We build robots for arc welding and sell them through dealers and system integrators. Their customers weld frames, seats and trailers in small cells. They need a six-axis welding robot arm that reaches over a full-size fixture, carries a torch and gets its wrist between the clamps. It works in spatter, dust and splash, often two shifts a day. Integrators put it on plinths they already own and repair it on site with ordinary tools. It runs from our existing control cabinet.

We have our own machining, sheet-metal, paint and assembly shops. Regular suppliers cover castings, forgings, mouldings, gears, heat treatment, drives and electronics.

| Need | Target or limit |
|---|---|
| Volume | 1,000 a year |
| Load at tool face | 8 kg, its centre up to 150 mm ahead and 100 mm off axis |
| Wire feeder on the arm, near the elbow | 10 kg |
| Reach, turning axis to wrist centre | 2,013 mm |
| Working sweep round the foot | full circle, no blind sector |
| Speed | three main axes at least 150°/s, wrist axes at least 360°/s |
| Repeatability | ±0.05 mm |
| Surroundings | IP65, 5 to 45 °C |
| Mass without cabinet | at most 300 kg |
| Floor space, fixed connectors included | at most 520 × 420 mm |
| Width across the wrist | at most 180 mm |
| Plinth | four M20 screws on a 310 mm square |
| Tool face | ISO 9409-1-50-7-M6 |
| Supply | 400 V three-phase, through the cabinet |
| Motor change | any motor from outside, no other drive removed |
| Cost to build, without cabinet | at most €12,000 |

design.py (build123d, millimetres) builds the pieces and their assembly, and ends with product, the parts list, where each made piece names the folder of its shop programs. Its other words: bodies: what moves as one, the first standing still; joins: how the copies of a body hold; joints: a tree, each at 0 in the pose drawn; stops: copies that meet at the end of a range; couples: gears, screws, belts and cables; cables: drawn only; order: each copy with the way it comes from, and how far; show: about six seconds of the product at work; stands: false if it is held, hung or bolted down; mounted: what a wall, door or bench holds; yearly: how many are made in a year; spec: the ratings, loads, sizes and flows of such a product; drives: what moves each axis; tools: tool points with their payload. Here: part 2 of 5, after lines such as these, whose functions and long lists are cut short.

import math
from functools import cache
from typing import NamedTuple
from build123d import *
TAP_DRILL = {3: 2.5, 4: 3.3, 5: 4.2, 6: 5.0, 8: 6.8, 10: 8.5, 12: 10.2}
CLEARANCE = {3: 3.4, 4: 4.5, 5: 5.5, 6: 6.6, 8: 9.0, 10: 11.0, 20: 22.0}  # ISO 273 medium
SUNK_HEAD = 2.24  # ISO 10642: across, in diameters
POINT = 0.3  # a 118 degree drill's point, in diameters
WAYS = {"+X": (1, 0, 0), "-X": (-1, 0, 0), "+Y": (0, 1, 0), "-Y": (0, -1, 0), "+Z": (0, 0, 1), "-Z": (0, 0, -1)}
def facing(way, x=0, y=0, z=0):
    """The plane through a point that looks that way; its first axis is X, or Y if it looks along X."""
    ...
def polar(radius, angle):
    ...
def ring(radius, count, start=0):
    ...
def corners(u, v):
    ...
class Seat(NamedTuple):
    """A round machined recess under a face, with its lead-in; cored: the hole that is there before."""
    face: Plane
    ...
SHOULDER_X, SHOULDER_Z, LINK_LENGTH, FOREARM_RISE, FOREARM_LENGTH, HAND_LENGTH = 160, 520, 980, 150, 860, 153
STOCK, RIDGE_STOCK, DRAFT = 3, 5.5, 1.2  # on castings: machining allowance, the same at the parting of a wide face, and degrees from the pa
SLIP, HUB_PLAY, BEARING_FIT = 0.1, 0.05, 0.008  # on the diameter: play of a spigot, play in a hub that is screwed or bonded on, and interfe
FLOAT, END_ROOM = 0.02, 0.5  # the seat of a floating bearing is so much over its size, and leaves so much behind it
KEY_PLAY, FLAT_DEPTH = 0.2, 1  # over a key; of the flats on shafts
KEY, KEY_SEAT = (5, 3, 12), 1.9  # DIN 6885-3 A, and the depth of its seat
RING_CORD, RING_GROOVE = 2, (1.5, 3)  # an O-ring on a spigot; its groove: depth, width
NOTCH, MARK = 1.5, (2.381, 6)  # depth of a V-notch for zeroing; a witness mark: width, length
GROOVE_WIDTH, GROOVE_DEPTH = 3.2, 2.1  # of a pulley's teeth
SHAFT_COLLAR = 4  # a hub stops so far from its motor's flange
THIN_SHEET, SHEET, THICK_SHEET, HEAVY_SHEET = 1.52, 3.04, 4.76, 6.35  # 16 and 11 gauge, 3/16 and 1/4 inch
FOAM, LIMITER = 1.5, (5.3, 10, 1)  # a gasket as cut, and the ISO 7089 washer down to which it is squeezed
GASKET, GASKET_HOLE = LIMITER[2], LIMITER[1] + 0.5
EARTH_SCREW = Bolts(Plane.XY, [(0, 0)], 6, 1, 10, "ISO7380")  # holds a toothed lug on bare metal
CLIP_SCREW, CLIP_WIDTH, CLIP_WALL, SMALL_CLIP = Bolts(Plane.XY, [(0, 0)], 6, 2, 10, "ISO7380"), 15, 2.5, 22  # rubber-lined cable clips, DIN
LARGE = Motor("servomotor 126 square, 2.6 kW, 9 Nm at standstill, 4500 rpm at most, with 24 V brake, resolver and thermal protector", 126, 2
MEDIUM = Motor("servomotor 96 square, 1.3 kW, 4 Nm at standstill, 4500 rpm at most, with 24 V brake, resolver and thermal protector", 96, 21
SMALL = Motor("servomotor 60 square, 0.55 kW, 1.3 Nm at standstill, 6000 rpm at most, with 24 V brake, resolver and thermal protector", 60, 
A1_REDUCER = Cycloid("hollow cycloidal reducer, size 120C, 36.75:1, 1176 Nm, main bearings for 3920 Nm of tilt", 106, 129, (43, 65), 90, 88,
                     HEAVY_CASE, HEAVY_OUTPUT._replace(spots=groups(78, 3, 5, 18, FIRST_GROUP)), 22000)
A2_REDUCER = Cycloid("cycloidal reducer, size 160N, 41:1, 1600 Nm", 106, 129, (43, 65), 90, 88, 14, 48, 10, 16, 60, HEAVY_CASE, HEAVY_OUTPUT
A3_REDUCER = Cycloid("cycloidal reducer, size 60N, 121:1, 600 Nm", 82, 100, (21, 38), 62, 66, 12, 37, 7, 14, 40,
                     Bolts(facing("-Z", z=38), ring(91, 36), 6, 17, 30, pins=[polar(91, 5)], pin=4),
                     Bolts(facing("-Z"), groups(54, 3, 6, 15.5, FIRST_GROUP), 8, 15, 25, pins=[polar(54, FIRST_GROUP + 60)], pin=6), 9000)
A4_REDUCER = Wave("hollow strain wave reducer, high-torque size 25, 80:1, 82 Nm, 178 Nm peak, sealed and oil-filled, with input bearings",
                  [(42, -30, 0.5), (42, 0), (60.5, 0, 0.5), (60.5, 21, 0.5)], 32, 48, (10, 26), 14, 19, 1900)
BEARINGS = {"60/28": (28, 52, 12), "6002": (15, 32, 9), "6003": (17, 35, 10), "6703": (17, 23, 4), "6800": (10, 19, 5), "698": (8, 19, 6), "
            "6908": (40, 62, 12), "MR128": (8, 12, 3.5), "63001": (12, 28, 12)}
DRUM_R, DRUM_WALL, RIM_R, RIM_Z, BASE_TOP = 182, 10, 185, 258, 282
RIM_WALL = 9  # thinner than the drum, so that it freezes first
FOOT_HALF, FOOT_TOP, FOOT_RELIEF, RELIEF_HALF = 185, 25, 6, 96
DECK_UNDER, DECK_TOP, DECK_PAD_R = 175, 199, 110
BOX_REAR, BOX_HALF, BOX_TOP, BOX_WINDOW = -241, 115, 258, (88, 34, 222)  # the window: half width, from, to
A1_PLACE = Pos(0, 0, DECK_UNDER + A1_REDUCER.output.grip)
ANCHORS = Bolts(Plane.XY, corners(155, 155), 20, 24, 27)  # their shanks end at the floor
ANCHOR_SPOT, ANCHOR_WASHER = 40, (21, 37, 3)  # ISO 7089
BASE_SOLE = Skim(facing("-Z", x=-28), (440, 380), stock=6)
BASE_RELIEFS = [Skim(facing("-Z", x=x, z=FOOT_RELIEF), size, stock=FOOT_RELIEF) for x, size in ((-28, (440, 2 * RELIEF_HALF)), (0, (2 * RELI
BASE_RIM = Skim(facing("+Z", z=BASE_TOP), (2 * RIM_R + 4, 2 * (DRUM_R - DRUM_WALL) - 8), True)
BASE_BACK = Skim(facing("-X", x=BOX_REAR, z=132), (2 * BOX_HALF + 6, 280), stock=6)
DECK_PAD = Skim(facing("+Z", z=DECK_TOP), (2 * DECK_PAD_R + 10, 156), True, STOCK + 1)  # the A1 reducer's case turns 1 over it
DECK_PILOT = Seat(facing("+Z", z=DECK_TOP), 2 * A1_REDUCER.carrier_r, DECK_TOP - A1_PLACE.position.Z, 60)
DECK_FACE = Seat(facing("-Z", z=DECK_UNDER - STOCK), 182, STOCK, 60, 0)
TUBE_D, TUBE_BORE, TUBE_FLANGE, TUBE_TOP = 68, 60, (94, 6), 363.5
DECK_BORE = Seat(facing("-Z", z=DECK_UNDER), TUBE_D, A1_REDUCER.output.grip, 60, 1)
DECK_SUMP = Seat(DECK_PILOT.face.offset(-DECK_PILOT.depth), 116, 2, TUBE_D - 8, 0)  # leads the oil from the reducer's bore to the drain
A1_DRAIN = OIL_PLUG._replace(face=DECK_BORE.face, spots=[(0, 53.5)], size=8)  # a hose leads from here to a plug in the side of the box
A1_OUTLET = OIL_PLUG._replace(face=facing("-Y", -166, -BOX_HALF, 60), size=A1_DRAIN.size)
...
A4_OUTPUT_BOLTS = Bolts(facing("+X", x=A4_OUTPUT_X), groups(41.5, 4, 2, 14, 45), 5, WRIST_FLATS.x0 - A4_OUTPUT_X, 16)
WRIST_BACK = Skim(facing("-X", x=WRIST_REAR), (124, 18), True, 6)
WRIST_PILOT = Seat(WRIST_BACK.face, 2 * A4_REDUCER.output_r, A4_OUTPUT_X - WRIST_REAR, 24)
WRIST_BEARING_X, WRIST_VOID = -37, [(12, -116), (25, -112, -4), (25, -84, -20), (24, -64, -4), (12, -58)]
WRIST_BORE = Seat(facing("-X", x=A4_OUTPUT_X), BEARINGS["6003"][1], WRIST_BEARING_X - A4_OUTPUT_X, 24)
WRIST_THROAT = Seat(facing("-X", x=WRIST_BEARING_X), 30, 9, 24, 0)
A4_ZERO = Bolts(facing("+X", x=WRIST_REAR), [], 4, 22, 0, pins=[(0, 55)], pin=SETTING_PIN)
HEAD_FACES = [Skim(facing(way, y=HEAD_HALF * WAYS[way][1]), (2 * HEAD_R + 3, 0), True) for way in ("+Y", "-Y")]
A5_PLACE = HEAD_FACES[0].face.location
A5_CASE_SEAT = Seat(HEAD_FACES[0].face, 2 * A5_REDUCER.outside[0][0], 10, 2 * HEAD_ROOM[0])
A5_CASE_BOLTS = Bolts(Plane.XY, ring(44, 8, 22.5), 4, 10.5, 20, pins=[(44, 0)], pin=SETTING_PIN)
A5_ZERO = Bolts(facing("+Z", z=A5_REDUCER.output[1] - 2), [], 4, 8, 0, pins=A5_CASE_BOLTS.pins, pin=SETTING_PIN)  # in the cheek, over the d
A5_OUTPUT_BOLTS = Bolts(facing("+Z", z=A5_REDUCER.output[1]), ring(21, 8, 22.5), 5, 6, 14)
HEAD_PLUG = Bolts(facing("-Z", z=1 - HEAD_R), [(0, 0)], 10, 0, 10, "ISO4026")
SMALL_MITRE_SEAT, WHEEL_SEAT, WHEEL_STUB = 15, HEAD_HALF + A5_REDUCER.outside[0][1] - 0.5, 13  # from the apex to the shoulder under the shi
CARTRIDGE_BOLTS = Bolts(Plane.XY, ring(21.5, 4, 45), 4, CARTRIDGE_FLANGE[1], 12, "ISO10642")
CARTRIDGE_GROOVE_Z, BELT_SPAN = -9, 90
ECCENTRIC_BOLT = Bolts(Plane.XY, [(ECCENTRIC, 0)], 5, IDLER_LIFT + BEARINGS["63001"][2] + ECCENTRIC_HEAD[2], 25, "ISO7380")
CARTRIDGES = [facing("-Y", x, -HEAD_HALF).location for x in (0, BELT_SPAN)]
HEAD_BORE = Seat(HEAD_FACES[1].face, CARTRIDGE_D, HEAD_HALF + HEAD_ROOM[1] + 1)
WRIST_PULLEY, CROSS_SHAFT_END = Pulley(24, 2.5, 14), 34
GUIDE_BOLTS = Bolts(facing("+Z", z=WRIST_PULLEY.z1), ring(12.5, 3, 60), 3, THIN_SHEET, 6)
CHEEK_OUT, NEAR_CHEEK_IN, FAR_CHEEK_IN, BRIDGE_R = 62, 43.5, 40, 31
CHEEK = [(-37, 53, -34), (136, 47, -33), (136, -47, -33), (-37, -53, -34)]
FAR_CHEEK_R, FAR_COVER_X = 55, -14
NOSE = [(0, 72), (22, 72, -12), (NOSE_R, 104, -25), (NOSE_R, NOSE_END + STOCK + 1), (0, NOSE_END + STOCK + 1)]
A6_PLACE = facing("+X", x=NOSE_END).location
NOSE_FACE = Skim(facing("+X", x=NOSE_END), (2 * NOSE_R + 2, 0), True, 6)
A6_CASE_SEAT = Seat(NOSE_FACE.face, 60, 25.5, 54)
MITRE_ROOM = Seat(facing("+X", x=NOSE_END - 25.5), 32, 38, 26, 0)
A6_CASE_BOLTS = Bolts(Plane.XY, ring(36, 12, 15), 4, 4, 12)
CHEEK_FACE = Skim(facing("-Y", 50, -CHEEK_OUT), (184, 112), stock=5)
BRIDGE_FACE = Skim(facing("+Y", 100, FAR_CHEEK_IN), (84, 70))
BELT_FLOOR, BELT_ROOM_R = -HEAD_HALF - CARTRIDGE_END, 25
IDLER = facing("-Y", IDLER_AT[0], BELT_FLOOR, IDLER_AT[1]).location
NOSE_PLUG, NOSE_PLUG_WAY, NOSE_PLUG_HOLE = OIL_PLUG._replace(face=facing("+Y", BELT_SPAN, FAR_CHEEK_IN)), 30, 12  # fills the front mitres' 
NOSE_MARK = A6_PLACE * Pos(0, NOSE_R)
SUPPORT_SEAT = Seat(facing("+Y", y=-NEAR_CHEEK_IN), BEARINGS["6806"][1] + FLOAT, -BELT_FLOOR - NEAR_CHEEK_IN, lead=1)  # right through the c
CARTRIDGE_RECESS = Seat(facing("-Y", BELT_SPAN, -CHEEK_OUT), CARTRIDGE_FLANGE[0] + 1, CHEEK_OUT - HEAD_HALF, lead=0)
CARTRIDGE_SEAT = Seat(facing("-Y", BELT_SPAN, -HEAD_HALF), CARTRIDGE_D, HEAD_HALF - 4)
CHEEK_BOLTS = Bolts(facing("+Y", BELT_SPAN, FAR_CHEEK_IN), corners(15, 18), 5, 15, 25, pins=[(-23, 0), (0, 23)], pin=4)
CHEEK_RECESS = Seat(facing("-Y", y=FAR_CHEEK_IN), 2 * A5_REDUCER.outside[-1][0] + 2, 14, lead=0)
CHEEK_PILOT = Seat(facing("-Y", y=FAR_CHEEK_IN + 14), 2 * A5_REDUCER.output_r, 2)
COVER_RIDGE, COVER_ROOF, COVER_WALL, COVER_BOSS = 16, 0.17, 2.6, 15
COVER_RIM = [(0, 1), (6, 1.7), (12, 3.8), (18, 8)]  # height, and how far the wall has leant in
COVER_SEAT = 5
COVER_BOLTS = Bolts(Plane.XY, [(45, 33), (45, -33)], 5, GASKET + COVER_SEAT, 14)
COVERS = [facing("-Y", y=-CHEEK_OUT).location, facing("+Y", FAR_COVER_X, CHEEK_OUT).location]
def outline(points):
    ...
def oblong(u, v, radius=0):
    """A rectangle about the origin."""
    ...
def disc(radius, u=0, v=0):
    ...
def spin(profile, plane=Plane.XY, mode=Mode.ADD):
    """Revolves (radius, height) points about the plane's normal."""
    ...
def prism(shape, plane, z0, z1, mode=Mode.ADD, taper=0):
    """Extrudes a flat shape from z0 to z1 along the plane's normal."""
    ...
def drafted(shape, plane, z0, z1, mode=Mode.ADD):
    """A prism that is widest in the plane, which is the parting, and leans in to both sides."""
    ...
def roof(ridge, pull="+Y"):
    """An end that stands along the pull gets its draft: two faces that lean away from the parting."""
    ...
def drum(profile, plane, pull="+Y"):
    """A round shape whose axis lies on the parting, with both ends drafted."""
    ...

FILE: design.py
def sink(profile, places):
    """Cuts a round hole of that profile at each place."""
    with BuildPart() as drill:
        spin(profile)
    if places:
        with Locations(*places):
            add(drill.part, mode=Mode.SUBTRACT)


def tap(bolts, through=0):
    """The tapped side of a joint, with its dowel holes; through: the wall that the thread runs right through."""
    r, core = bolts.size / 2, TAP_DRILL[bolts.size] / 2
    below = [(r, -through), (0, -through)] if through else [(r, -bolts.thread), (core, -bolts.thread), (core, -bolts.pilot), (0, -bolts.pilot - 2 * core * POINT)]
    sink([(0, 1), (r, 1), *below], bolts.places)
    if bolts.relief:
        r = CLEARANCE[bolts.size] / 2
        sink([(0, 1), (r, 1), (r, -bolts.relief), (0, -bolts.relief - 2 * r * POINT)], bolts.places)
    if bolts.pins:
        r, depth = bolts.pin / 2, through or 1.5 * bolts.pin
        sink([(0, 1), (r, 1), (r, -depth), (r - 0.1, -depth), (r - 0.1, -depth - 1), (0, -depth - 1 - 2 * (r - 0.1) * POINT)], bolts.pin_places)


def port(plug, length):
    """A plug's thread, with its tap drill run on so far."""
    tap(plug)
    sink(tube(0, TAP_DRILL[plug.size] / 2, -length, 0), plug.places)


def clear(bolts, counterbore=0, above=0):
    """The clamped side of a joint; a counterbore, or the dowel's hole, runs on so far above the heads' seat."""
    r, top = CLEARANCE[bolts.size] / 2, bolts.grip
    if bolts.head == "ISO10642":
        head = [(r, top - SUNK_HEAD * bolts.size / 2 + r), (SUNK_HEAD * bolts.size / 2, top), (0, top)]
    else:
        head = [(r, top), (counterbore / 2, top), (counterbore / 2, top + above), (0, top + above)] if counterbore else [(r, top), (0, top)]
    sink([(0, 0), (r, 0), *head], bolts.places)
    if bolts.pins:
        pin_holes(bolts, above)


def pin_holes(bolts, above=0):
    sink(tube(0, bolts.pin / 2, 0, bolts.grip + above), bolts.pin_places)


def bore(*seats):
    for s in seats:
        r = s.d / 2
        mouth = [(r + s.lead, 1), (r + s.lead, 0), (r, -s.lead)] if s.lead else [(r, 1)]
        spin([(0, 1), *mouth, (r, -s.depth), (0, -s.depth)], s.face, Mode.SUBTRACT)


def skim(*faces):
    for s in faces:
        if s.round:
            spin([(s.size[1] / 2, 0), (s.size[0] / 2, 0), (s.size[0] / 2, s.stock), (s.size[1] / 2, s.stock)], s.face, Mode.SUBTRACT)
        else:
            prism(oblong(*s.size), s.face, 0, s.stock, Mode.SUBTRACT)


def flats(pockets):
    shape = Pos((pockets.x0 + pockets.x1) / 2, 0) * oblong(pockets.x1 - pockets.x0, pockets.width, pockets.corner)
    for k in range(4):
        prism(shape, Plane(Rot(45 + 90 * k, 0, 0)), pockets.floor, pockets.floor + 25, Mode.SUBTRACT)


def keyway(shaft, z0, z1):
    top = shaft.key_top + KEY_PLAY
    prism(Pos(top / 2, 0) * oblong(top, shaft.key), Plane.XY, z0, z1, Mode.SUBTRACT)


def key_outline(z=0):
    return Pos(0, z) * oblong(KEY[0], KEY[2], KEY[0] / 2)


def key_seat(shaft, z):
    prism(key_outline(z), facing("+X"), shaft.floor, shaft.shaft, Mode.SUBTRACT)


def ring_groove(d, z):
    """For an O-ring on a spigot that fits a bore of d."""
    spin(tube(d / 2 - RING_GROOVE[0], d / 2 + 1, z, z + RING_GROOVE[1]), mode=Mode.SUBTRACT)


def notch(face, length):
    """A V-groove along a face's x."""
    prism(outline([(0, -NOTCH), (NOTCH + 1, 1), (-NOTCH - 1, 1)]), Plane(face.location * facing("+X").location), -length / 2, length / 2, Mode.SUBTRACT)


def mark(place):
    sink(tube(0, MARK[0] / 2, -MARK[1], 1), [place])


def flatted(d):
    """A round section with one flat, which looks along +X."""
    r, x = d / 2, d / 2 - FLAT_DEPTH
    y = math.sqrt(r * r - x * x)
    return Face(Wire([Edge.make_three_point_arc((x, y), (-r, 0), (x, -y)), Edge.make_line((x, -y), (x, y))]))


def flat(d, z0, z1):
    prism(Pos(d - FLAT_DEPTH, 0) * oblong(d, d), Plane.XY, z0, z1, Mode.SUBTRACT)


def tube(inner, outer, z0, z1, ease=0):
    """Profile of a ring, by its radii."""
    return [(r, z, ease) if ease and r else (r, z) for r, z in ((inner, z0), (outer, z0), (outer, z1), (inner, z1))]


def flank(gear, teeth, radius):
    """Half the angle that an involute tooth takes up at that radius, on a wheel of so many teeth."""
    pitch, pressure = gear.module * teeth / 2, math.radians(20)
    here = math.acos(min(pitch * math.cos(pressure) / radius, 1))
    return (math.pi * gear.module / 2 - gear.backlash) / (2 * pitch) + math.tan(pressure) - pressure - math.tan(here) + here


FLANK_STEPS = (-0.8, -0.4, 0, 0.5, 1)  # modules over the pitch line at which a flank is plotted


def teeth(gear):
    """The outline of a spur gear, with a tooth on +X."""
    radii, edges = [gear.pitch_r + k * gear.module for k in (-1.25, *FLANK_STEPS)], []
    for k in range(gear.teeth):
        side = lambda n, way: [Vector(*polar(r, 360 * n / gear.teeth + way * math.degrees(flank(gear, gear.teeth, r)))) for r in radii]
        rise, fall, then = side(k, -1), side(k, 1)[::-1], side(k + 1, -1)
        edges += [Edge.make_spline(rise), Edge.make_line(rise[-1], fall[0]), Edge.make_spline(fall), Edge.make_line(fall[-1], then[0])]
    return Face(Wire(edges))


def grooves(pulley):
    with BuildSketch(Plane.XY.offset(pulley.z0)) as gaps:
        with PolarLocations(pulley.tip_r - GROOVE_DEPTH + GROOVE_WIDTH, pulley.teeth):
            SlotOverall(2 * GROOVE_WIDTH, GROOVE_WIDTH)
    extrude(gaps.sketch, pulley.z1 - pulley.z0, mode=Mode.SUBTRACT)


def between(rows, x):
    """A row at x, on smooth curves through the given rows."""
    k = min(max(sum(r[0] <= x for r in rows) - 1, 0), len(rows) - 2)
    a, b, before, after = rows[k], rows[k + 1], rows[max(k - 1, 0)], rows[min(k + 2, len(rows) - 1)]
    h, out = b[0] - a[0], [x]
    t = (x - a[0]) / h
    for i in range(1, len(a)):
        p, q = ((v[i] - u[i]) / (v[0] - u[0]) * (a[i] != b[i]) for u, v in ((before, b), (a, after)))
        out.append((1 + 2 * t) * (1 - t) ** 2 * a[i] + t * (1 - t) ** 2 * h * p + t * t * (3 - 2 * t) * b[i] + t * t * (t - 1) * h * q)
    return out


def oval(half_width, half_height, fullness):
    """The arm's section; its two halves lean away from the parting down its middle."""
    lean, edges = math.tan(math.radians(DRAFT)), []
    for way in (1, -1):
        points = []
        for k in range(13):
            c, s = polar(1, 15 * k)
            r = (abs(c) ** fullness + abs(s) ** fullness) ** (-1 / fullness)
            points.append((way * half_width * r * s, way * (half_height - lean * half_width * r * s * (fullness > 2)) * r * c))
        edges.append(Edge.make_spline([Vector(*p) for p in points], [Vector(way, -way * lean), Vector(-way, -way * lean)], parameters=list(range(13))))
    return -Face(Wire(edges))


def blend(builder, radius):
    """Rounds the corner in which the last feature meets the body."""
    fillet(builder.edges(Select.NEW), radius)

# ---------------------------------------------------------------- castings: the body as poured, the room that its cores leave, and the machined piece

SIDEWAYS = facing("-Y")  # (x, z) seen from the robot's right


@cache
def base_body():
    low, high = -RIDGE_STOCK, BASE_TOP + STOCK
    with BuildPart() as body:
        spin([(0, 5), (DRUM_R, 5), (DRUM_R, RIM_Z - 5), (RIM_R, RIM_Z), (RIM_R, high), (0, high)])
        drafted(outline([(-FOOT_HALF, low), (FOOT_HALF, low), (FOOT_HALF, FOOT_TOP + 4, -5), (-FOOT_HALF, FOOT_TOP + 4, -5)]), SIDEWAYS, -FOOT_HALF, FOOT_HALF)
        drafted(outline([(BOX_REAR - RIDGE_STOCK, low), (-120, low), (-120, BOX_TOP - 2), (STOP_X + 34, BOX_TOP - 2), (STOP_X + 29, BOX_TOP + 5), (BOX_REAR - RIDGE_STOCK, BOX_TOP + 5)]), SIDEWAYS, -BOX_HALF, BOX_HALF)
    return body.part


@cache
def base_room():
    r, rim, (half, sill, lintel) = DRUM_R - DRUM_WALL, RIM_R - RIM_WALL, BOX_WINDOW
    with BuildPart() as room:
        spin([(0, -12), (r, -12), (r, DECK_UNDER + 8, -12), (112, DECK_UNDER + 8, -10), (98, DECK_UNDER - STOCK, -6), (30, DECK_UNDER - STOCK), (30, DECK_TOP),
              (80, DECK_TOP), (83, DECK_TOP + STOCK), (DECK_PAD_R, DECK_TOP + STOCK), (DECK_PAD_R + STOCK, DECK_TOP), (r, DECK_TOP, -10), (r, RIM_Z - 8), (rim, RIM_Z - 1), (rim, BASE_TOP + 12), (0, BASE_TOP + 12)])
        prism(Pos(0, (sill + lintel) / 2) * oblong(2 * half, lintel - sill, 10), facing("+X"), BOX_REAR - 12, -DRUM_R - 6)
        prism(Pos(0, (sill + DECK_UNDER - 6) / 2) * oblong(2 * half, DECK_UNDER - 6 - sill, 10), facing("+X"), -DRUM_R - 6, -140)
    return room.part


def make_base():
    with BuildPart() as base:
        add(base_body())
        add(base_room(), mode=Mode.SUBTRACT)
        skim(BASE_SOLE, *BASE_RELIEFS, BASE_RIM, BASE_BACK, STOP_PAD, DECK_PAD)
        bore(DECK_PILOT, DECK_SUMP, DECK_FACE, DECK_BORE, EARTH_SPOT)
        prism(oblong(*STOP_POCKET), STOP_BOLTS.face, 0, -STOP_POCKET_DEPTH, Mode.SUBTRACT)
        notch(*A1_NOTCH)
        for u, v in DECK_HOLES:
            prism(disc(TOOLING_HOLE / 2, u, v), Plane.XY, DECK_UNDER, DECK_TOP, Mode.SUBTRACT)
        clear(ANCHORS, ANCHOR_SPOT, 8)
        clear(A1_REDUCER.output.at(A1_PLACE))
        for bolts in (TUBE_BOLTS, STOP_BOLTS, PLATE_BOLTS.at(PLATE), EARTH_SCREW.at(BASE_EARTH)):
            tap(bolts)
        tap(A1_DRAIN, DECK_BORE.depth)
        tap(A1_OUTLET, OUTLET_WALL)
        tap(EARTH_BOLT, FOOT_HALF - DRUM_R + DRUM_WALL)
    return base.part


@cache
def column_body():
    under, shoulder = DISC_UNDER - RIDGE_STOCK, facing("+Y", SHOULDER_X, 0, SHOULDER_Z)
    with BuildPart() as body:
        add(drum([(0, under), (DISC_R, under), (DISC_R, DISC_TOP + 4, 6), (0, DISC_TOP + 4)], Plane.XY))
        add(drum([(0, SKIRT_UNDER - RIDGE_STOCK), (SKIRT_R, SKIRT_UNDER - RIDGE_STOCK), (SKIRT_R, DISC_UNDER + 9), (0, DISC_UNDER + 9)], Plane.XY))
        add(drum([(0, DISC_TOP - 9), (DOME_FOOT_R + 16, DISC_TOP - 9), (DOME_FOOT_R + 16, DISC_TOP - 3), (DOME_FOOT_R, DISC_TOP + 4, -14), (DOME_R + 2, DOME_TOP - 8, -14), (DOME_R - 10, DOME_TOP),
                  (0, DOME_TOP)], Plane.XY))
        add(drum([(0, DISC_TOP - 9), (HUMP[1], DISC_TOP - 9), (HUMP[1], HUMP[2] + 1, 8), (0, HUMP[2] + 1)], facing("+Z", HUMP[0])))
        drafted(outline(VAULT), SIDEWAYS, -TUNNEL_HALF - TUNNEL_WALL, TUNNEL_HALF + TUNNEL_WALL)
        pad = lambda x0, x1, top: outline([(x0, under), (x1, under), (x1, top, -3), (x0, top, -3)])
        drafted(pad(-SIDE_PAD[0] - 3, SIDE_PAD[0] + 3, DISC_TOP + 1), SIDEWAYS, -SIDE_PAD[1], SIDE_PAD[1])
        drafted(pad(REAR_PAD[0], -150, DISC_TOP + 1), SIDEWAYS, -REAR_PAD[1], REAR_PAD[1])
        drafted(pad(170, FRONT_LUG[0], DISC_TOP - 2), SIDEWAYS, -FRONT_LUG[1], FRONT_LUG[1])
        drafted(outline([(x, z, -2) for x, z in ((A1_GAUGE_PAD[0], DISC_TOP - 9), (A1_GAUGE_PAD[1], DISC_TOP - 9), A1_GAUGE_PAD[1:], A1_GAUGE_PAD[::2])]), SIDEWAYS, -3, FRONT_LUG[1] - 2)
        prism(outline([(28, DISC_TOP - 10), (88, DISC_TOP - 10), (88, DISC_TOP + 9), (28, DISC_TOP + 9)]), SIDEWAYS, 90, SIDE_PAD[1] - 1, taper=DRAFT)
        spin([(0, SHOULDER_FACE - STOCK), (SHOULDER_R - 0.5, SHOULDER_FACE - STOCK), (SHOULDER_R, 0), (SHOULDER_R - 1, SHOULDER_BACK - 22, -14), (SHOULDER_R - 19, SHOULDER_BACK, -8),
              (0, SHOULDER_BACK)], shoulder)
        drafted(outline(WEB), SIDEWAYS, *WEB_SIDES)
        drafted(outline(CROWN), SIDEWAYS, -24, -SHOULDER_FACE - 4)
        drafted(disc(PINION_CASE_R, *A2_MOTOR_AT), SIDEWAYS, -SHOULDER_BACK - 4, 6)
        prism(oblong(LARGE.side, LARGE.side, 10), A2_MOTOR_FACE.face, -PEDESTAL_FLANGE - 5, STOCK)
        blend(body, 5)
        prism(disc(OIL_BOSS[2], *OIL_BOSS[:2]), SIDEWAYS, 0, -OIL_BOSS[3], taper=DRAFT)
        prism(disc(OIL_BOSS[2], *OIL_BOSS[:2]), SIDEWAYS, 0, -20, taper=DRAFT)
        for u, v in A2_PLUGS.spots:
            prism(disc(11, u, v), A2_PLUGS.face, -6, 0, taper=DRAFT)
        drafted(outline(CROSS_BOSS), SIDEWAYS, -CROSS_BOLT_SEAT.origin.Y, CROSS_BOSS_REACH)
        add(drum([(0, 100), (FINGER_BOSS[1], 100), (FINGER_BOSS[1], FINGER_BOSS[0] + 0.4, 2), (0, FINGER_BOSS[0] + 0.4)], facing("+X", z=FINGER_Z)))
        pedestal = facing("+Z", *A1_MOTOR_AT)
        spin([(0, DISC_TOP - 5), (PEDESTAL_R + 2, DISC_TOP - 5), (PEDESTAL_R + 2, HUMP[2] - 4), (PEDESTAL_R, HUMP[2] + 2), (PEDESTAL_R, A1_MOTOR_Z - 5), (0, A1_MOTOR_Z - 5)], pedestal)
        prism(oblong(LARGE.side, LARGE.side, 10), pedestal, A1_MOTOR_Z - PEDESTAL_FLANGE, A1_MOTOR_Z + STOCK)
        blend(body, 3)
    return body.part


@cache
def column_rooms():
    with BuildPart() as gears:
        spin([(0, SKIRT_UNDER - 12), (GEAR_ROOM_R, SKIRT_UNDER - 12), (GEAR_ROOM_R, GEAR_ROOM_TOP, -5), (32, GEAR_ROOM_TOP), (32, TUNNEL_FLOOR + 6), (0, TUNNEL_FLOOR + 6)])
        prism(outline(TUNNEL), SIDEWAYS, -TUNNEL_HALF, TUNNEL_HALF)
        top, land = A1_BEARING_SEAT.face.origin.Z, A1_BEARING_SEAT.cored / 2
        collar = [(PINION_ROOM_R, GEAR_ROOM_TOP - 5), (land, GEAR_ROOM_TOP + 2), (land, top - 7), (PINION_ROOM_R, top)]
        spin([(0, PINION_FLOOR), (PINION_ROOM_R, PINION_FLOOR, -5), *collar, (PINION_ROOM_R, A1_MOTOR_Z + 8), (0, A1_MOTOR_Z + 8)], facing("+Z", *A1_MOTOR_AT))
    with BuildPart() as shoulder:
        back = SHOULDER_BACK - SHOULDER_WALL
        spin([(0, SHOULDER_FACE - 8), (GEAR_ROOM_R, SHOULDER_FACE - 8), (GEAR_ROOM_R, back, -3), (27, back, -3), (26, A2_BEARING_Y - 1, -2), (0, A2_BEARING_Y - 1)], facing("+Y", SHOULDER_X, 0, SHOULDER_Z))
        spin([(0, 12), (PINION_ROOM_R, 12, -5), (PINION_ROOM_R, A2_MOTOR_Y + 8), (0, A2_MOTOR_Y + 8)], facing("+Y", A2_MOTOR_AT[0], 0, A2_MOTOR_AT[1]))
    return gears.part, shoulder.part

def make_column():
    with BuildPart() as column:
        add(column_body())
        add(list(column_rooms()), mode=Mode.SUBTRACT)
        skim(COLUMN_SOLE, DISC_SOLE, A1_MOTOR_FACE, A2_FACE, A2_MOTOR_FACE, LOWER_PAD)
        bore(A1_CASE_SEAT, SUN_BEARING_SEAT, TUBE_SEAL_SEAT, TUBE_WAY, A1_MOTOR_SEAT, A1_BEARING_SEAT, A2_CASE_SEAT, A2_BEARING_SEAT, A2_BEARING_RELIEF, A2_MOTOR_SEAT, FINGER_SEAT, COLUMN_EARTH_SPOT)
        for u, v in DISC_HOLES:
            prism(disc(TOOLING_HOLE / 2, u, v), Plane.XY, DISC_UNDER, DISC_TOP + 5, Mode.SUBTRACT)
        for bolts in (A1_REDUCER.case.at(A1_PLACE), A2_REDUCER.case.at(SHOULDER * A2_PLACE), A2_ZERO.at(SHOULDER * A2_PLACE), LARGE.bolts.at(A2_MOTOR), PAD_HOLES, LOWER_BRACKET_BOLTS, EARTH_SCREW.at(COLUMN_EARTH),
                      CLIP_SCREW.at(COLUMN_CLIP), CROSS_BOLT):
            tap(bolts)
        tap(LARGE.bolts.at(A1_MOTOR), PEDESTAL_FLANGE)
        tap(A2_PLUGS, SHOULDER_WALL + 3)
        prism(disc(CROSS_BOLT_HOLE / 2), CROSS_BOLT_SEAT, 0, -CROSS_BOLT.grip, Mode.SUBTRACT)
        port(A1_GAUGE, A1_GAUGE_WAY)
        port(A1_FILLER, A1_FILLER_WAY)
        port(PINION_DRAIN, PINION_DRAIN_WAY)
        tap(FINGER_SCREW, CROSS_BOSS_REACH - 6)
    return column.part


def link_edge(x, side):
    """The link arm's outline from the side (1 its rear, -1 its front): round at both hubs, with a waist between."""
    if x <= 0 or x >= LINK_LENGTH:
        return side * math.sqrt(SHOULDER_HUB_R ** 2 - x * x if x <= 0 else ELBOW_HUB_R ** 2 - (x - LINK_LENGTH) ** 2)
    rows = LINK_REAR if side > 0 else LINK_FRONT
    ends = [(-rows[0][0], rows[0][1]), (0, side * SHOULDER_HUB_R)], [(LINK_LENGTH, side * ELBOW_HUB_R), (2 * LINK_LENGTH - rows[-1][0], rows[-1][1])]
    return between(ends[0] + rows + ends[1], x)[1]


def link_section(x, inset):
    """Flat toward the joints, a creased roof outward, and widest at the parting."""
    rear, front = link_edge(x, 1) - inset, link_edge(x, -1) + inset
    _, ridge, crease = between(LINK_RIDGE, x)
    inner, ridge = between(LINK_INNER, x)[1] - inset, ridge + inset
    widest = min(LINK_PARTING, inner - 4)
    lean, round_ = math.tan(math.radians(DRAFT)) * max(1, 100 / (rear - front)), (LINK_EDGE - inset / 2) * min(1, (rear - front) / 70)
    side = lambda z, way: [(inner, z - way * lean * (inner - widest), -2.5), (widest, z), ((eaves := ridge + LINK_ROOF * abs(z - crease)), z - way * lean * (widest - eaves), -round_)]
    return facing("+X", x).location * outline([*side(rear, 1), (ridge, crease), *side(front, -1)[::-1]])


@cache
def link_body():
    with BuildPart() as body:
        stations = [*(-polar(SHOULDER_HUB_R, a)[0] for a in range(10, 90, 16)), *range(0, LINK_LENGTH, 35), *(LINK_LENGTH + polar(ELBOW_HUB_R, a)[0] for a in range(90, 0, -20))]
        loft([link_section(x, 0) for x in stations])
        lower, upper = LOWER_HUB_FACE.face.origin.Y + STOCK, UPPER_HUB_FACE.face.origin.Y + STOCK
        prism(disc(SHOULDER_HUB_R - 5), SIDEWAYS, 132, -lower, taper=DRAFT)
        blend(body, 3)
        prism(disc(ELBOW_HUB_R - 5, LINK_LENGTH), SIDEWAYS, 133, -upper, taper=DRAFT)
        blend(body, 3)
        prism(outline(LINK_LUG), SIDEWAYS, -LUG_FACE, -lower, taper=DRAFT)
        prism(outline(ELBOW_LUG), SIDEWAYS, 133, -ELBOW_LUG_FACE - STOCK, taper=DRAFT)
        for bolts in BOW_TIES:
            prism(outline([(-16, 27, -3), (-5, 0, -6), (-16, -27, -3), (16, -27, -3), (5, 0, -6), (16, 27, -3)]), bolts.face, -14, 0, taper=DRAFT)
        for x, z in LINK_STUDS:
            prism(disc(11, x, z), SIDEWAYS, 180, 194, taper=DRAFT)
            blend(body, 3)
    return body.part


def link_windows(top):
    """The two openings in the outer face, as solids that rise to that height."""
    with BuildPart() as windows:
        with BuildSketch(mode=Mode.PRIVATE) as egg:
            with BuildLine():
                reach, tip = LOWER_WINDOW_TIP
                Spline(polar(LOWER_WINDOW_R, 90), (reach, tip + 22), (reach + tip, 0), (reach, -tip - 22), polar(LOWER_WINDOW_R, -90), tangents=[(1, 0), (-1, 0)])
                ThreePointArc(polar(LOWER_WINDOW_R, -90), polar(LOWER_WINDOW_R, 180), polar(LOWER_WINDOW_R, 90))
            make_face()
        floor = LOWER_FLOOR.face.origin.Y - 2
        spin([(0, -floor - 9), (48, -floor - 9, -20), (62, -floor, -6), (LOWER_WINDOW_R - 0.5, -floor, -3), (LOWER_WINDOW_R - 0.5, 145), (0, 145)], SIDEWAYS)
        prism(egg.face(), SIDEWAYS, 143, top)
        r = UPPER_WINDOW_R
        prism(outline([(LINK_LENGTH + r, r + 6, 2 - r), (UPPER_WINDOW_END, r - 12, -24), (UPPER_WINDOW_END, 12 - r, -24), (LINK_LENGTH + r, -r - 6, 2 - r)]), SIDEWAYS, 2 - UPPER_FLOOR.face.origin.Y, top)
    return windows.part


@cache
def link_room():
    with BuildPart() as room:
        loft([link_section(x, LINK_WALL) for x in range(72, LINK_LENGTH - 60, 60)])
        add(link_windows(222))
        for place in LINK_CLIPS:
            prism(disc(CLIP_BOSS[0]), Plane(place), 0, -CLIP_BOSS[1], Mode.SUBTRACT)
    return room.part


def make_link_arm():
    with BuildPart() as link:
        add(link_body())
        add(link_room(), mode=Mode.SUBTRACT)
        skim(LOWER_HUB_FACE, LOWER_FLOOR, UPPER_HUB_FACE, UPPER_FLOOR, ELBOW_LUG_TOP)
        notch(*A3_NOTCH)
        bore(LOWER_PILOT, UPPER_PILOT)
        for x, z in LINK_HOLES:
            prism(disc(TOOLING_HOLE / 2, x, z), SIDEWAYS, 110, 143, Mode.SUBTRACT)
        clear(A2_REDUCER.output.at(A2_PLACE))
        clear(A3_REDUCER.output.at(ELBOW * A3_PLACE))
        for bolts in (*BOW_TIES, *LINK_BUFFERS, *(CLIP_SCREW.at(place) for place in LINK_CLIPS), EARTH_SCREW.at(LINK_EARTH)):
            tap(bolts)
        port(A2_GAUGE, A2_GAUGE_WAY)
    return link.part


def arm_loft(x0, x1, wall=0):
    rows = [between(ARM_ROWS, x0 + (x1 - x0) * k / 12) for k in range(13)]
    return [facing("+X", x).location * oval(w - wall, h - wall, n) for x, w, h, n in rows]


@cache
def arm_body():
    elbow = facing("+Y", z=-FOREARM_RISE)
    with BuildPart() as body:
        loft(arm_loft(ARM_ROWS[0][0], ARM_ROWS[-1][0]))
        roof(facing("-X", ARM_REAR - 2 * STOCK))
        roof(facing("+X", ARM_FRONT + ARM_SPIGOT[1] + STOCK + 2))
        spin([(0, ELBOW_FACE - STOCK), (ELBOW_R - 1, ELBOW_FACE - STOCK), (ELBOW_R, ELBOW_BACK + 4, -8), (70, A3_MOTOR_Y - 6, -4), (66, A3_MOTOR_Y + STOCK), (0, A3_MOTOR_Y + STOCK)], elbow)
        prism(outline(ARM_NECK), SIDEWAYS, 44, -ELBOW_FACE - 6, taper=DRAFT)
        prism(outline(ARM_GUSSET), SIDEWAYS, 42, 62, taper=DRAFT)
        prism(outline([(110, -20), *ARM_GUSSET[1:-1], (110, -146, -10)]), SIDEWAYS, 42, 36, taper=DRAFT)
        prism(disc(ELBOW_BOSS[2], *ARM_LUG), facing("-Y"), *(-y for y in ELBOW_BOSS_ENDS), taper=ELBOW_BOSS_TAPER)
        blend(body, 8)
        prism(outline(EAR), Plane(EAR_PLACE), 0, EAR_THICK, taper=DRAFT)
        prism(oblong(ARM_PAD.size[0] - 4, ARM_PAD.size[1] - 4, 5), ARM_PAD.face, -22, 2, taper=DRAFT)
        for x, y in ARM_BOSSES:
            prism(disc(ARM_BOSS_D / 2 + 1, x, y), Plane.XY, 38, ARM_BOSS_TOP + STOCK, taper=3)
            blend(body, 5)
    return body.part


def round_belt_case(by):
    length, width = BELT_CASE
    return [(u, v, -width / 2 - by) for u, v in corners(length / 2 + by, width / 2 + by)]


@cache
def arm_rooms():
    along = facing("+X")
    with BuildPart() as shafts:
        loft(arm_loft(BULKHEAD[1] + 8, 150, ARM_WALL + 3))
        spin([(0, ARM_REAR + 24), (BELT_CASE[1] / 2 - 2, ARM_REAR + 24), (GEAR_CASE_R, ARM_REAR + 36, -6), (GEAR_CASE_R, BULKHEAD[0] - 1, -4), (19, BULKHEAD[0] - 1), (19, BULKHEAD[1]), (38, BULKHEAD[1], -4), (ARM_BORE_R, 100),
              (ARM_BORE_R, ARM_FRONT + 16), (0, ARM_FRONT + 16)], along)
        prism(outline(round_belt_case(0)), along, ARM_REAR - 10, -4)
    with BuildPart() as elbow:
        spin([(0, ELBOW_FACE - 8), (76, ELBOW_FACE - 8), (76, -51, -5), (35, -51), (35, A3_MOTOR_Y + 8), (0, A3_MOTOR_Y + 8)], facing("+Y", z=-FOREARM_RISE))
    return shafts.part, elbow.part


def under_arm(x):
    """The place on the arm's keel at x, lying along it."""
    back, here, on = (between(ARM_ROWS, x + by)[2] for by in (-CLIP_WIDTH / 2, 0, CLIP_WIDTH / 2))
    return Plane((x, 0, -here), WAYS["+Y"], (back - on, 0, -CLIP_WIDTH)).location


ARM_CLIP = under_arm(sum(BULKHEAD) / 2)
BELT_PORT_WALL = BELT_PORTS.face.origin.Z - BELT_CASE[1] / 2


def make_arm_housing():
    with BuildPart() as arm:
        add(arm_body())
        add(list(arm_rooms()), mode=Mode.SUBTRACT)
        skim(ARM_BACK, ARM_SPIGOT_FACE, ARM_FRONT_FACE, A3_FACE, A3_MOTOR_FACE, ARM_PAD, *ARM_BOSS_FACES)
        bore(ARM_BEARING_SEAT, A3_CASE_SEAT, A3_MOTOR_SEAT)
        flats(ARM_FLATS)
        clear(EXTENSION_BOLTS._replace(pins=[]))
        for bolts in (A3_REDUCER.case.at(ARM_FROM_A3 * A3_PLACE), MEDIUM.bolts.at(A3_MOTOR), MOTOR_PLATE_BOLTS, ARM_BOSS_HOLES, ARM_PAD_BOLTS, ARM_PAD_HOLES, EXTENSION_PIN, CLIP_SCREW.at(ARM_CLIP)):
            tap(bolts)
        for plug in A3_PLUGS:
            port(plug, A3_PLUG_WAY)
        port(A3_GAUGE, EAR_THICK + 1)
        tap(BELT_PORTS, BELT_PORT_WALL)
    return arm.part


EXTENSION_PLACE, CONE_PLACE = facing("+X", ARM_FRONT).location, facing("+X", CONE_REAR).location
EXTENSION_LENGTH = CONE_REAR - ARM_FRONT
EXTENSION = [(ARM_SPIGOT[0] / 2, 0, CRUSH * ARM_RING[1]), (ARM_ROWS[-1][1], 0, 0.8), (ARM_ROWS[-1][1], 45, -400), (CONE_OUTSIDE[0][0], EXTENSION_LENGTH, 0.8), (CONE_SPIGOT[0] / 2, EXTENSION_LENGTH, CRUSH * CONE_RING[1]),
             (CONE_SPIGOT[0] / 2, EXTENSION_LENGTH - EXTENSION_FLANGE, 0.5), (ARM_SPIGOT[0] / 2, EXTENSION_LENGTH - EXTENSION_FLANGE, -0.5)]


def make_extension():
    with BuildPart() as extension:
        spin(EXTENSION)
        tap(EXTENSION_BOLTS.at(EXTENSION_PLACE.inverse()))
        clear(CONE_BOLTS.at(EXTENSION_PLACE.inverse()))
    return extension.part


def from_cone_rear(points):
    return [(r, x - CONE_REAR, *ease) for r, x, *ease in points]


CONE_LENGTH, CONE_SEAT = CONE_FRONT - CONE_REAR, (A4_REDUCER.outside[0][0], 0.5 - A4_REDUCER.outside[0][1])
CONE = [(CONE_INSIDE[0][0], -CONE_SPIGOT[1]), ((CONE_SPIGOT[0] - SLIP) / 2, -CONE_SPIGOT[1], 0.5), ((CONE_SPIGOT[0] - SLIP) / 2, 0), *from_cone_rear(CONE_OUTSIDE), (CONE_SEAT[0], CONE_LENGTH, 0.5),
        (CONE_SEAT[0], CONE_LENGTH - CONE_SEAT[1]), (CONE_INSIDE[-1][0], CONE_LENGTH - CONE_SEAT[1]), *from_cone_rear(CONE_INSIDE)[::-1]]
VENT_PLACES = [Rot(0, 0, math.degrees(math.atan2(v, u))) * facing("+X", CONE_OUTSIDE[1][0], 0, CONE_VENTS[0] - CONE_REAR).location for u, v in CONE_BOLTS.spots]


def make_forearm_cone():
    with BuildPart() as cone:
        spin(CONE)
        for k in range(4):
            prism(Pos(0, (CONE_FLATS.x0 + CONE_FLATS.x1) / 2 - CONE_REAR) * oblong(CONE_FLATS.width, CONE_FLATS.x1 - CONE_FLATS.x0), Plane(Rot(0, 0, 45 + 90 * k) * SIDEWAYS.location),
                  CONE_FLATS.floor, CONE_FLATS.floor + 20, Mode.SUBTRACT)
        tap(CONE_BOLTS.at(CONE_PLACE.inverse()))
        clear(A4_CASE_BOLTS._replace(pins=[]).at(Pos(0, 0, CONE_LENGTH)))
        tap(CONE_PIN.at(Pos(0, 0, CONE_LENGTH)))
        _, d, depth = CONE_VENTS
        sink([(0, 2), (d / 2, 2), (d / 2, -depth), (0, -depth - POINT * d)], VENT_PLACES)
    return cone.part


@cache
def wrist_body():
    with BuildPart() as body:
        add(drum([(0, WRIST_REAR - STOCK - 1), (WRIST_OUTSIDE[0][0], WRIST_REAR - STOCK - 1), *WRIST_OUTSIDE[1:], (0, WRIST_OUTSIDE[-1][1])], facing("+X")))
        end = HEAD_HALF + 2
        spin([(0, -end), (HEAD_R - 1, -end), (HEAD_R, 0), (HEAD_R - 1, end), (0, end)], facing("+Y"))
        blend(body, 8)
    return body.part


@cache
def wrist_room():
    with BuildPart() as room:
        spin([(0, HEAD_ROOM[1]), (HEAD_ROOM[0], HEAD_ROOM[1], -3), (HEAD_ROOM[0], HEAD_HALF + 8), (0, HEAD_HALF + 8)], facing("+Y"))
        spin([(0, WRIST_REAR - 10), (WRIST_BORE.cored / 2, WRIST_REAR - 10), *WRIST_VOID, (WRIST_BORE.cored / 2, -25), (0, -25)], facing("+X"))
    return room.part


def make_wrist_body():
    with BuildPart() as wrist:
        add(wrist_body())
        add(wrist_room(), mode=Mode.SUBTRACT)
        skim(WRIST_BACK, *HEAD_FACES)
        bore(WRIST_PILOT, WRIST_BORE, WRIST_THROAT, A5_CASE_SEAT, HEAD_BORE)
        flats(WRIST_FLATS)
        clear(A4_OUTPUT_BOLTS)
        pin_holes(A4_ZERO)
        tap(A5_CASE_BOLTS.at(A5_PLACE))
        tap(CARTRIDGE_BOLTS.at(CARTRIDGES[0]))
        tap(HEAD_PLUG, HEAD_R - HEAD_ROOM[0])
    return wrist.part


@cache
def fork_body():
    lean = math.tan(math.radians(DRAFT)) * 55
    with BuildPart() as body:
        prism(outline(CHEEK), SIDEWAYS, NEAR_CHEEK_IN - 2, CHEEK_OUT + 6)
        prism(outline([(-NEAR_CHEEK_IN, 0), (-NEAR_CHEEK_IN - lean, 55), (-CHEEK_OUT - STOCK + lean, 55), (-CHEEK_OUT - STOCK, 0), (-CHEEK_OUT - STOCK + lean, -55), (-NEAR_CHEEK_IN - lean, -55)]),
              facing("+X"), -60, 160, Mode.INTERSECT)
        roof(facing("-X", CHEEK[0][0] + 0.1), "+Z")
        roof(facing("+X", CHEEK[1][0] - 0.1), "+Z")
        add(drum([(0, -CHEEK_OUT + 10), (BRIDGE_R, -CHEEK_OUT + 10), (BRIDGE_R, FAR_CHEEK_IN + STOCK), (0, FAR_CHEEK_IN + STOCK)], facing("+Y", BELT_SPAN), "+Z"))
        add(drum(NOSE, facing("+X"), "+Z"))
    return body.part


BELT_ROOM = Pos(BELT_SPAN / 2, 0) * oblong(BELT_SPAN + 2 * BELT_ROOM_R, 2 * BELT_ROOM_R, BELT_ROOM_R)


def make_swing_housing():
    with BuildPart() as fork:
        add(fork_body())
        skim(NOSE_FACE, CHEEK_FACE, BRIDGE_FACE)
        prism(BELT_ROOM, SIDEWAYS, -BELT_FLOOR, CHEEK_OUT, Mode.SUBTRACT)
        bore(A6_CASE_SEAT, MITRE_ROOM, SUPPORT_SEAT, CARTRIDGE_RECESS, CARTRIDGE_SEAT)
        for bolts in (A6_CASE_BOLTS.at(A6_PLACE), CARTRIDGE_BOLTS.at(CARTRIDGES[1]), CHEEK_BOLTS, COVER_BOLTS.at(COVERS[0])):
            tap(bolts)
        tap(ECCENTRIC_BOLT.at(IDLER), -BELT_FLOOR - NEAR_CHEEK_IN)
        port(NOSE_PLUG, NOSE_PLUG_WAY)
        mark(NOSE_MARK)
    return fork.part


FAR_CHEEK = [(-FAR_CHEEK_R, FAR_CHEEK_R + 1, -42), (-FAR_CHEEK_R, -FAR_CHEEK_R - 1, -42), *((x + FAR_COVER_X, z, ease) for x, z, ease in CHEEK[2:0:-1])]

def make_cheek():
    with BuildPart() as cheek:
        prism(outline(FAR_CHEEK), facing("+Y"), FAR_CHEEK_IN, CHEEK_OUT)
        bore(CHEEK_RECESS, CHEEK_PILOT)
        clear(A5_OUTPUT_BOLTS.at(A5_PLACE))
        pin_holes(A5_ZERO.at(A5_PLACE))
        prism(disc(NOSE_PLUG_HOLE / 2), NOSE_PLUG.face, 0, CHEEK_OUT - FAR_CHEEK_IN, Mode.SUBTRACT)
        clear(CHEEK_BOLTS, 10, CHEEK_OUT - FAR_CHEEK_IN - CHEEK_BOLTS.grip)
        tap(COVER_BOLTS.at(COVERS[1]), CHEEK_OUT - FAR_CHEEK_IN - CHEEK_RECESS.depth)
    return cheek.part


def cover_plan(inset):
    return [(x - math.copysign(inset, x), y - math.copysign(inset, y), ease + inset) for x, y, ease in CHEEK]


def cover_shape(inset):
    """The side cover's skin, or the room so far inside it: a low wall under a roof with a crease."""
    ridge = COVER_RIDGE - inset
    with BuildPart() as shape:
        loft([Pos(0, 0, z) * outline(cover_plan(by + inset)) for z, by in COVER_RIM])
        prism(outline([(-60, -1), (60, -1), (60, ridge - 60 * COVER_ROOF), (0, ridge), (-60, ridge - 60 * COVER_ROOF)]), facing("+X"), -60, 160, Mode.INTERSECT)
    return shape.part


def cover_room():
    with BuildPart() as room:
        add(cover_shape(COVER_WALL))
        sink([(0, 0), (COVER_BOSS / 2 - 0.4, 0), (COVER_BOSS / 2, COVER_RIDGE), (0, COVER_RIDGE)], COVER_BOLTS.places)
    return room.part


def make_side_cover():
    with BuildPart() as cover:
        add(cover_shape(0))
        add(cover_room(), mode=Mode.SUBTRACT)
        r = CLEARANCE[COVER_BOLTS.size] / 2
        sink([(0, 0), (r, 0), (r + 0.1, COVER_SEAT), (5, COVER_SEAT), (5.4, COVER_RIDGE), (0, COVER_RIDGE)], COVER_BOLTS.places)
    return cover.part


# ---------------------------------------------------------------- sheet and plate


def pierced(shape, *holes):
    """A flat shape less round holes, given as (diameter, spots)."""
    return shape.cut(*(disc(d / 2, u, v) for d, spots in holes for u, v in spots))


def spots_of(bolts):
    return [(p.position.X, p.position.Y) for p in bolts.places]


HOOD_ON_PLATE = HOOD_BOLTS.at(PLATE.inverse() * HOOD)


def make_connector_plate():
    with BuildPart() as plate:
        prism(oblong(*PLATE_SIZE, 8), Plane.XY, 0, THICK_SHEET)
        prism(Pos(*POWER_INLET_AT) * oblong(*POWER_INLET_CUT, 3), Plane.XY, 0, THICK_SHEET, Mode.SUBTRACT)
        prism(disc(DATA_INLET_CUT / 2, *DATA_INLET_AT), Plane.XY, 0, THICK_SHEET, Mode.SUBTRACT)
        clear(PLATE_BOLTS)
        clear(HOOD_ON_PLATE)
        for u, v in spots_of(BOARD_BOLTS):
            prism(disc(STANDOFF[0] / 2, u, v), Plane.XY, 0, THICK_SHEET, Mode.SUBTRACT)
        tap(POWER_INLET_BOLTS, THICK_SHEET)
        tap(DATA_INLET_BOLTS, THICK_SHEET)
    return plate.part


PLATE_RIM = [(u, v, -8) for u, v in corners(PLATE_SIZE[0] / 2, PLATE_SIZE[1] / 2)]
PLATE_WINDOW = [(u, v + PLATE_Z - sum(BOX_WINDOW[1:]) / 2, -10) for u, v in corners(BOX_WINDOW[0], (BOX_WINDOW[2] - BOX_WINDOW[1]) / 2)]


def foam_frame(rim, window, spots=()):
    """A gasket at its free thickness, with holes for the washers that limit its squeeze."""
    prism(pierced(outline(rim), (GASKET_HOLE, spots)) if spots else outline(rim), Plane.XY, 0, FOAM)
    prism(outline(window), Plane.XY, 0, FOAM, Mode.SUBTRACT)


def make_plate_gasket():
    with BuildPart() as gasket:
        foam_frame(PLATE_RIM, PLATE_WINDOW, PLATE_BOLTS.spots)
    return gasket.part


def round_hood_room(by):
    length, width, corner = HOOD_ROOM
    return [(u, v, -corner - by) for u, v in corners(length / 2 + by, width / 2 + by)]


HOOD_GASKET = round_hood_room(HOOD_REBATE - 0.2), round_hood_room(0)
ENTRY_CUT = (*POWER_INLET_CUT, 10)


def make_hood_gasket():
    with BuildPart() as gasket:
        foam_frame(*HOOD_GASKET)
    return gasket.part


def make_board_hood():
    with BuildPart() as hood:
        prism(oblong(*HOOD_SIZE), Plane.XY, 0, HOOD_HEIGHT)
        prism(oblong(*HOOD_ROOM), Plane.XY, 0, HOOD_DEPTH, Mode.SUBTRACT)
        prism(outline(round_hood_room(HOOD_REBATE)), Plane.XY, 0, GASKET, Mode.SUBTRACT)
        for place in ENTRIES.values():
            prism(oblong(*ENTRY_CUT), Plane(place), 0, HOOD_DEPTH - HOOD_HEIGHT, Mode.SUBTRACT)
            tap(ENTRY_BOLTS.at(place), HOOD_HEIGHT - HOOD_DEPTH)
        tap(HOOD_BOLTS)
    return hood.part


def make_resolver_board():
    with BuildPart() as board:
        prism(pierced(oblong(*BOARD_SIZE), (3.2, BOARD_HOLES), BOARD_WINDOW), Plane.XY, 0, BOARD_THICK)
    return board.part


def make_stop_cover():
    slot = STOP_POST[0] + 1
    with BuildPart() as cover:
        prism(outline(STOP_COVER), Plane.XY, 0, HEAVY_SHEET)
        prism(oblong(slot, 2 * (STOP_TRAVEL + STOP_STROKE) + slot, slot / 2), Plane.XY, 0, HEAVY_SHEET, Mode.SUBTRACT)
        clear(STOP_BOLTS._replace(face=Plane.XY))
    return cover.part


LOWER_BRACKET_PLACE = Pos(LOWER_CLAMP.position.X, LOWER_CLAMP.position.Y, LOWER_BRACKET_BOLTS.face.origin.Z)
UPPER_BRACKET_PLACE = Pos(UPPER_CLAMP.position)


def make_lower_bracket():
    own = LOWER_BRACKET_PLACE.inverse()
    with BuildPart() as bracket:
        prism(outline(LOWER_BRACKET), Plane(own * LOWER_BRACKET_BOLTS.face.location), 0, SHEET)
        clear(LOWER_BRACKET_BOLTS.at(own))
        clear(CLAMP_BOLTS.at(own * LOWER_CLAMP))
    return bracket.part


def bracket_foot():
    """The upper bracket's flat part, from the two ends of its bend."""
    x, y, _ = UPPER_BRACKET_PLACE.position
    (x0, x1, _), (x2, edge), root = BRACKET_LEG, BRACKET_FOOT, ARM_PAD.face.origin.Y - y - SHEET - BRACKET_BEND
    return [(x0 - x, root), (x1 - x, root), (x1 - x, root - 2), (x2 - x, root - 2, -4), (x2 - x, edge - y, -4), (x0 - x, edge - y, -4)]


def make_upper_bracket():
    own, foot, r = UPPER_BRACKET_PLACE.inverse(), bracket_foot(), BRACKET_BEND
    (x0, root), (x1, _), top = *foot[:2], BRACKET_LEG[2] - UPPER_BRACKET_PLACE.position.Z
    wall = root + SHEET + r
    with BuildPart() as bracket:
        prism(outline([(root, 0), (wall, 0, -r - SHEET), (wall, top), (wall - SHEET, top), (wall - SHEET, SHEET, -r), (root, SHEET)]), facing("+X"), x0, x1)
        prism(outline(foot), Plane.XY, 0, SHEET)
        clear(ARM_PAD_BOLTS.at(own))
        clear(CLAMP_BOLTS.at(own * UPPER_CLAMP))
    return bracket.part


MOTOR_PLATE_PLACE = facing("-X", ARM_REAR).location
MOTOR_SEATS = [Seat(facing("+Z", y, 0, MOTOR_PLATE), *((SMALL.spigot + BELT_SETTING, MOTOR_PLATE) if y else (SMALL.spigot, 3.3))) for y in WRIST_MOTOR_Y.values()]
PULLEY_BEARING_SEAT = Seat(facing("-Z"), BEARINGS["6806"][1] + FLOAT, MOTOR_PLATE - MOTOR_SEATS[-1].depth)


def make_motor_plate():
    own = MOTOR_PLATE_PLACE.inverse()
    with BuildPart() as plate:
        prism(oval(*ARM_ROWS[0][1:]), Plane.XY, 0, MOTOR_PLATE)
        bore(*MOTOR_SEATS, PULLEY_BEARING_SEAT)
        prism(outline(round_belt_case(MOTOR_GASKET[0] + MOTOR_GROOVE / 2)).cut(outline(round_belt_case(MOTOR_GASKET[0] - MOTOR_GROOVE / 2))), Plane.XY, 0, GASKET, Mode.SUBTRACT)
        for motor in WRIST_MOTORS:
            tap(SMALL.bolts.at(own * motor), MOTOR_PLATE)
        clear(MOTOR_PLATE_BOLTS.at(own))
    return plate.part


MOTOR_GASKET_EDGES = [round_belt_case(MOTOR_GASKET[0] + way * MOTOR_GASKET[1] / 2) for way in (1, -1)]


def make_motor_gasket():
    with BuildPart() as gasket:
        foam_frame(*MOTOR_GASKET_EDGES)
    return gasket.part


def make_shoulder_stop():
    with BuildPart() as block:
        prism(outline(BLOCK), Plane.XY, 0, BLOCK_HEIGHT)
        clear(BLOCK_BOLTS, BLOCK_COUNTERBORE, BLOCK_SINK)
    return block.part


def gasket_window():
    """Leaves a rim, and a tongue under each of the cover's bosses."""
    a, b, c, d = cover_plan(COVER_RIM[0][1] + 5)
    (u, v), half = COVER_BOLTS.spots[0], COVER_BOSS / 2 + 1
    edge = round((a[1] + b[1]) / 2)
    tongue = [(u - half - 4, edge, -4), (u - half, v - half, -5), (u + half, v - half, -5), (u + half + 4, edge, -4)]
    return [a, *tongue, b, c, *((x, -y, ease) for x, y, ease in tongue[::-1]), d]


def make_cover_gasket():
    with BuildPart() as gasket:
        foam_frame(cover_plan(COVER_RIM[0][1]), gasket_window(), COVER_BOLTS.spots)
    return gasket.part


def make_belt_guide():  # a wrist pulley's outer flange, which goes on after the belt
    with BuildPart() as guide:
        prism(pierced(disc(WRIST_PULLEY.tip_r + 2), (2 * PULLEY_HUB[0] + 0.4, [(0, 0)])), Plane.XY, 0, THIN_SHEET)
        clear(GUIDE_BOLTS._replace(face=Plane.XY))
    return guide.part


# ---------------------------------------------------------------- turned, hobbed and bent pieces (axis z)

STOP_SLIDER = [(0, 0), (STOP_FOOT[2] / 2, 0, 1), (STOP_FOOT[2] / 2, STOP_FOOT[1], 0.5), (STOP_POST[0] / 2, STOP_FOOT[1], -0.6), (STOP_POST[0] / 2, STOP_POST[1], 1), (0, STOP_POST[1])]
CABLE_TUBE = [(TUBE_BORE / 2, -TUBE_FLANGE[1], 1.5), (TUBE_FLANGE[0] / 2, -TUBE_FLANGE[1], 0.5), (TUBE_FLANGE[0] / 2, 0, 0.5), (TUBE_D / 2 - 0.02, 0, -0.5),
              (TUBE_D / 2 - 0.02, TUBE_TOP - DECK_UNDER, 1), (TUBE_BORE / 2, TUBE_TOP - DECK_UNDER, 1.5)]
CENTRE_GEAR_BLANK = [(CENTRE_GEAR_BORE / 2, 0, 0.5), (CENTRE_GEAR.tip_r, 0, 0.5), (CENTRE_GEAR.tip_r, CENTRE_GEAR.width, 0.5), (CENTRE_GEAR_WEB[0] / 2, CENTRE_GEAR.width, 0.5),
                     (CENTRE_GEAR_WEB[0] / 2, CENTRE_GEAR_BOLTS.grip, -0.5), (CENTRE_GEAR_BORE / 2, CENTRE_GEAR_BOLTS.grip, 0.5)]


def pinion_blank(gear, motor, hub, end):
    """hub: its outside, from the motor's collar to the teeth."""
    return [(motor.shaft / 2, SHAFT_COLLAR, 0.5), (hub[0][0], SHAFT_COLLAR, 0.5), *hub[1:], (hub[-1][0], end - gear.width, -1), (gear.tip_r, end - gear.width, 0.5), (gear.tip_r, end, 0.5), (motor.shaft / 2, end, 0.5)]


def motor_pulley_blank(pulley):
    flange, back = pulley.tip_r + 2, pulley.z0 - 1.5
    return [(SMALL.shaft / 2, SHAFT_COLLAR, 0.5), (SMALL_HUB_R, SHAFT_COLLAR, 0.5), (SMALL_HUB_R, back, -0.5), (flange, back, 0.3), (flange, pulley.z0, 0.3), (pulley.tip_r, pulley.z0),
            (pulley.tip_r, pulley.z1, 1), (SMALL.shaft / 2, pulley.z1, 0.5)]


def flanged(pulley, hub_r):
    """A tube's pulley from the start of its teeth, over its flange, to its hub."""
    flange = pulley.tip_r + 2
    return [(pulley.tip_r, pulley.z0, 0.5), (pulley.tip_r, pulley.z1), (flange, pulley.z1, 0.3), (flange, pulley.z1 + 1.5, 0.3), (hub_r, pulley.z1 + 1.5, -0.5)]


JOURNAL_R, JOURNAL_END = BEARINGS["6908"][0] / 2, A1_MOTOR_Z - A1_BEARING_Z
JOURNAL_START = JOURNAL_END - BEARINGS["6908"][2] - 1
A1_PINION_BLANK = pinion_blank(PINION, LARGE, [(JOURNAL_R - 0.5, 0), (JOURNAL_R - 0.5, JOURNAL_START - 1), (JOURNAL_R, JOURNAL_START), (JOURNAL_R, JOURNAL_END), (JOURNAL_R + 3, JOURNAL_END, 0.3)], A1_PINION_END)
A2_PINION_BLANK = pinion_blank(PINION, LARGE, [(PINION_HUB_R, 0)], A2_PINION_END)
MOTOR_PULLEY_BLANK, A4_MOTOR_PULLEY_BLANK = motor_pulley_blank(MOTOR_PULLEY), motor_pulley_blank(A4_MOTOR_PULLEY)
A4_PULLEY_END, A4_PULLEY_BORE, A4_PULLEY_ROOM_R = BULKHEAD[0] - A4_PULLEY_X, OUTER_TUBE_X[0] - A4_PULLEY_X, 16  # the room clears the other pulley's hub, and the keyway's broach
A4_PULLEY_BLANK = [(A4_PULLEY_ROOM_R, 0, 0.5), *flanged(A4_PULLEY, 19), (19, A4_PULLEY_END - 1, 0.5), (17.5, A4_PULLEY_END - 1), (17.5, A4_PULLEY_END), (OUTER_TUBE[0] / 2, A4_PULLEY_END, 0.5),
                   (OUTER_TUBE[0] / 2, A4_PULLEY_BORE, 0.3), (A4_PULLEY_ROOM_R, A4_PULLEY_BORE, -0.5)]
TUBE_PULLEY_END, TUBE_PULLEY_BORE = 53.5, MIDDLE_TUBE_X[0] - TUBE_PULLEY_X  # the pulley is set from the arm's rear face while its compound cures
TUBE_PULLEY_BLANK = [(COUPLING[0] / 2 + 1.5, 0, 0.5), (BEARINGS["6806"][0] / 2, 0, 0.5), (BEARINGS["6806"][0] / 2, BEARINGS["6806"][2]), (16.5, BEARINGS["6806"][2]), (16.5, TUBE_PULLEY.z0),
                     *flanged(TUBE_PULLEY, 14.5), (14.5, TUBE_PULLEY_END, 0.5), (MIDDLE_TUBE[0] / 2, TUBE_PULLEY_END, 0.5), (MIDDLE_TUBE[0] / 2, TUBE_PULLEY_BORE, 0.3),
                     (COUPLING[0] / 2 + 1.5, TUBE_PULLEY_BORE, -0.5)]
CROSS_SHAFT_D, _, CROSS_BEARING = BEARINGS["6800"]
PULLEY_HUB = (9, 20.5)
WRIST_PULLEY_BLANK = [(CROSS_SHAFT_D / 2, 0, 0.3), (6.4, 0), (6.4, 1), (WRIST_PULLEY.tip_r + 2, 1, 0.3), (WRIST_PULLEY.tip_r + 2, WRIST_PULLEY.z0, 0.3), (WRIST_PULLEY.tip_r, WRIST_PULLEY.z0),
                      (WRIST_PULLEY.tip_r, WRIST_PULLEY.z1, 0.5), (PULLEY_HUB[0], WRIST_PULLEY.z1), (*PULLEY_HUB, 0.3), (CROSS_SHAFT_D / 2, PULLEY_HUB[1], 0.3)]
PULLEY_HOLES = (4.5, ring(12.5, 6, 30))  # lighten it
MITRE_SHOULDER = SMALL_MITRE_SEAT - HEAD_HALF
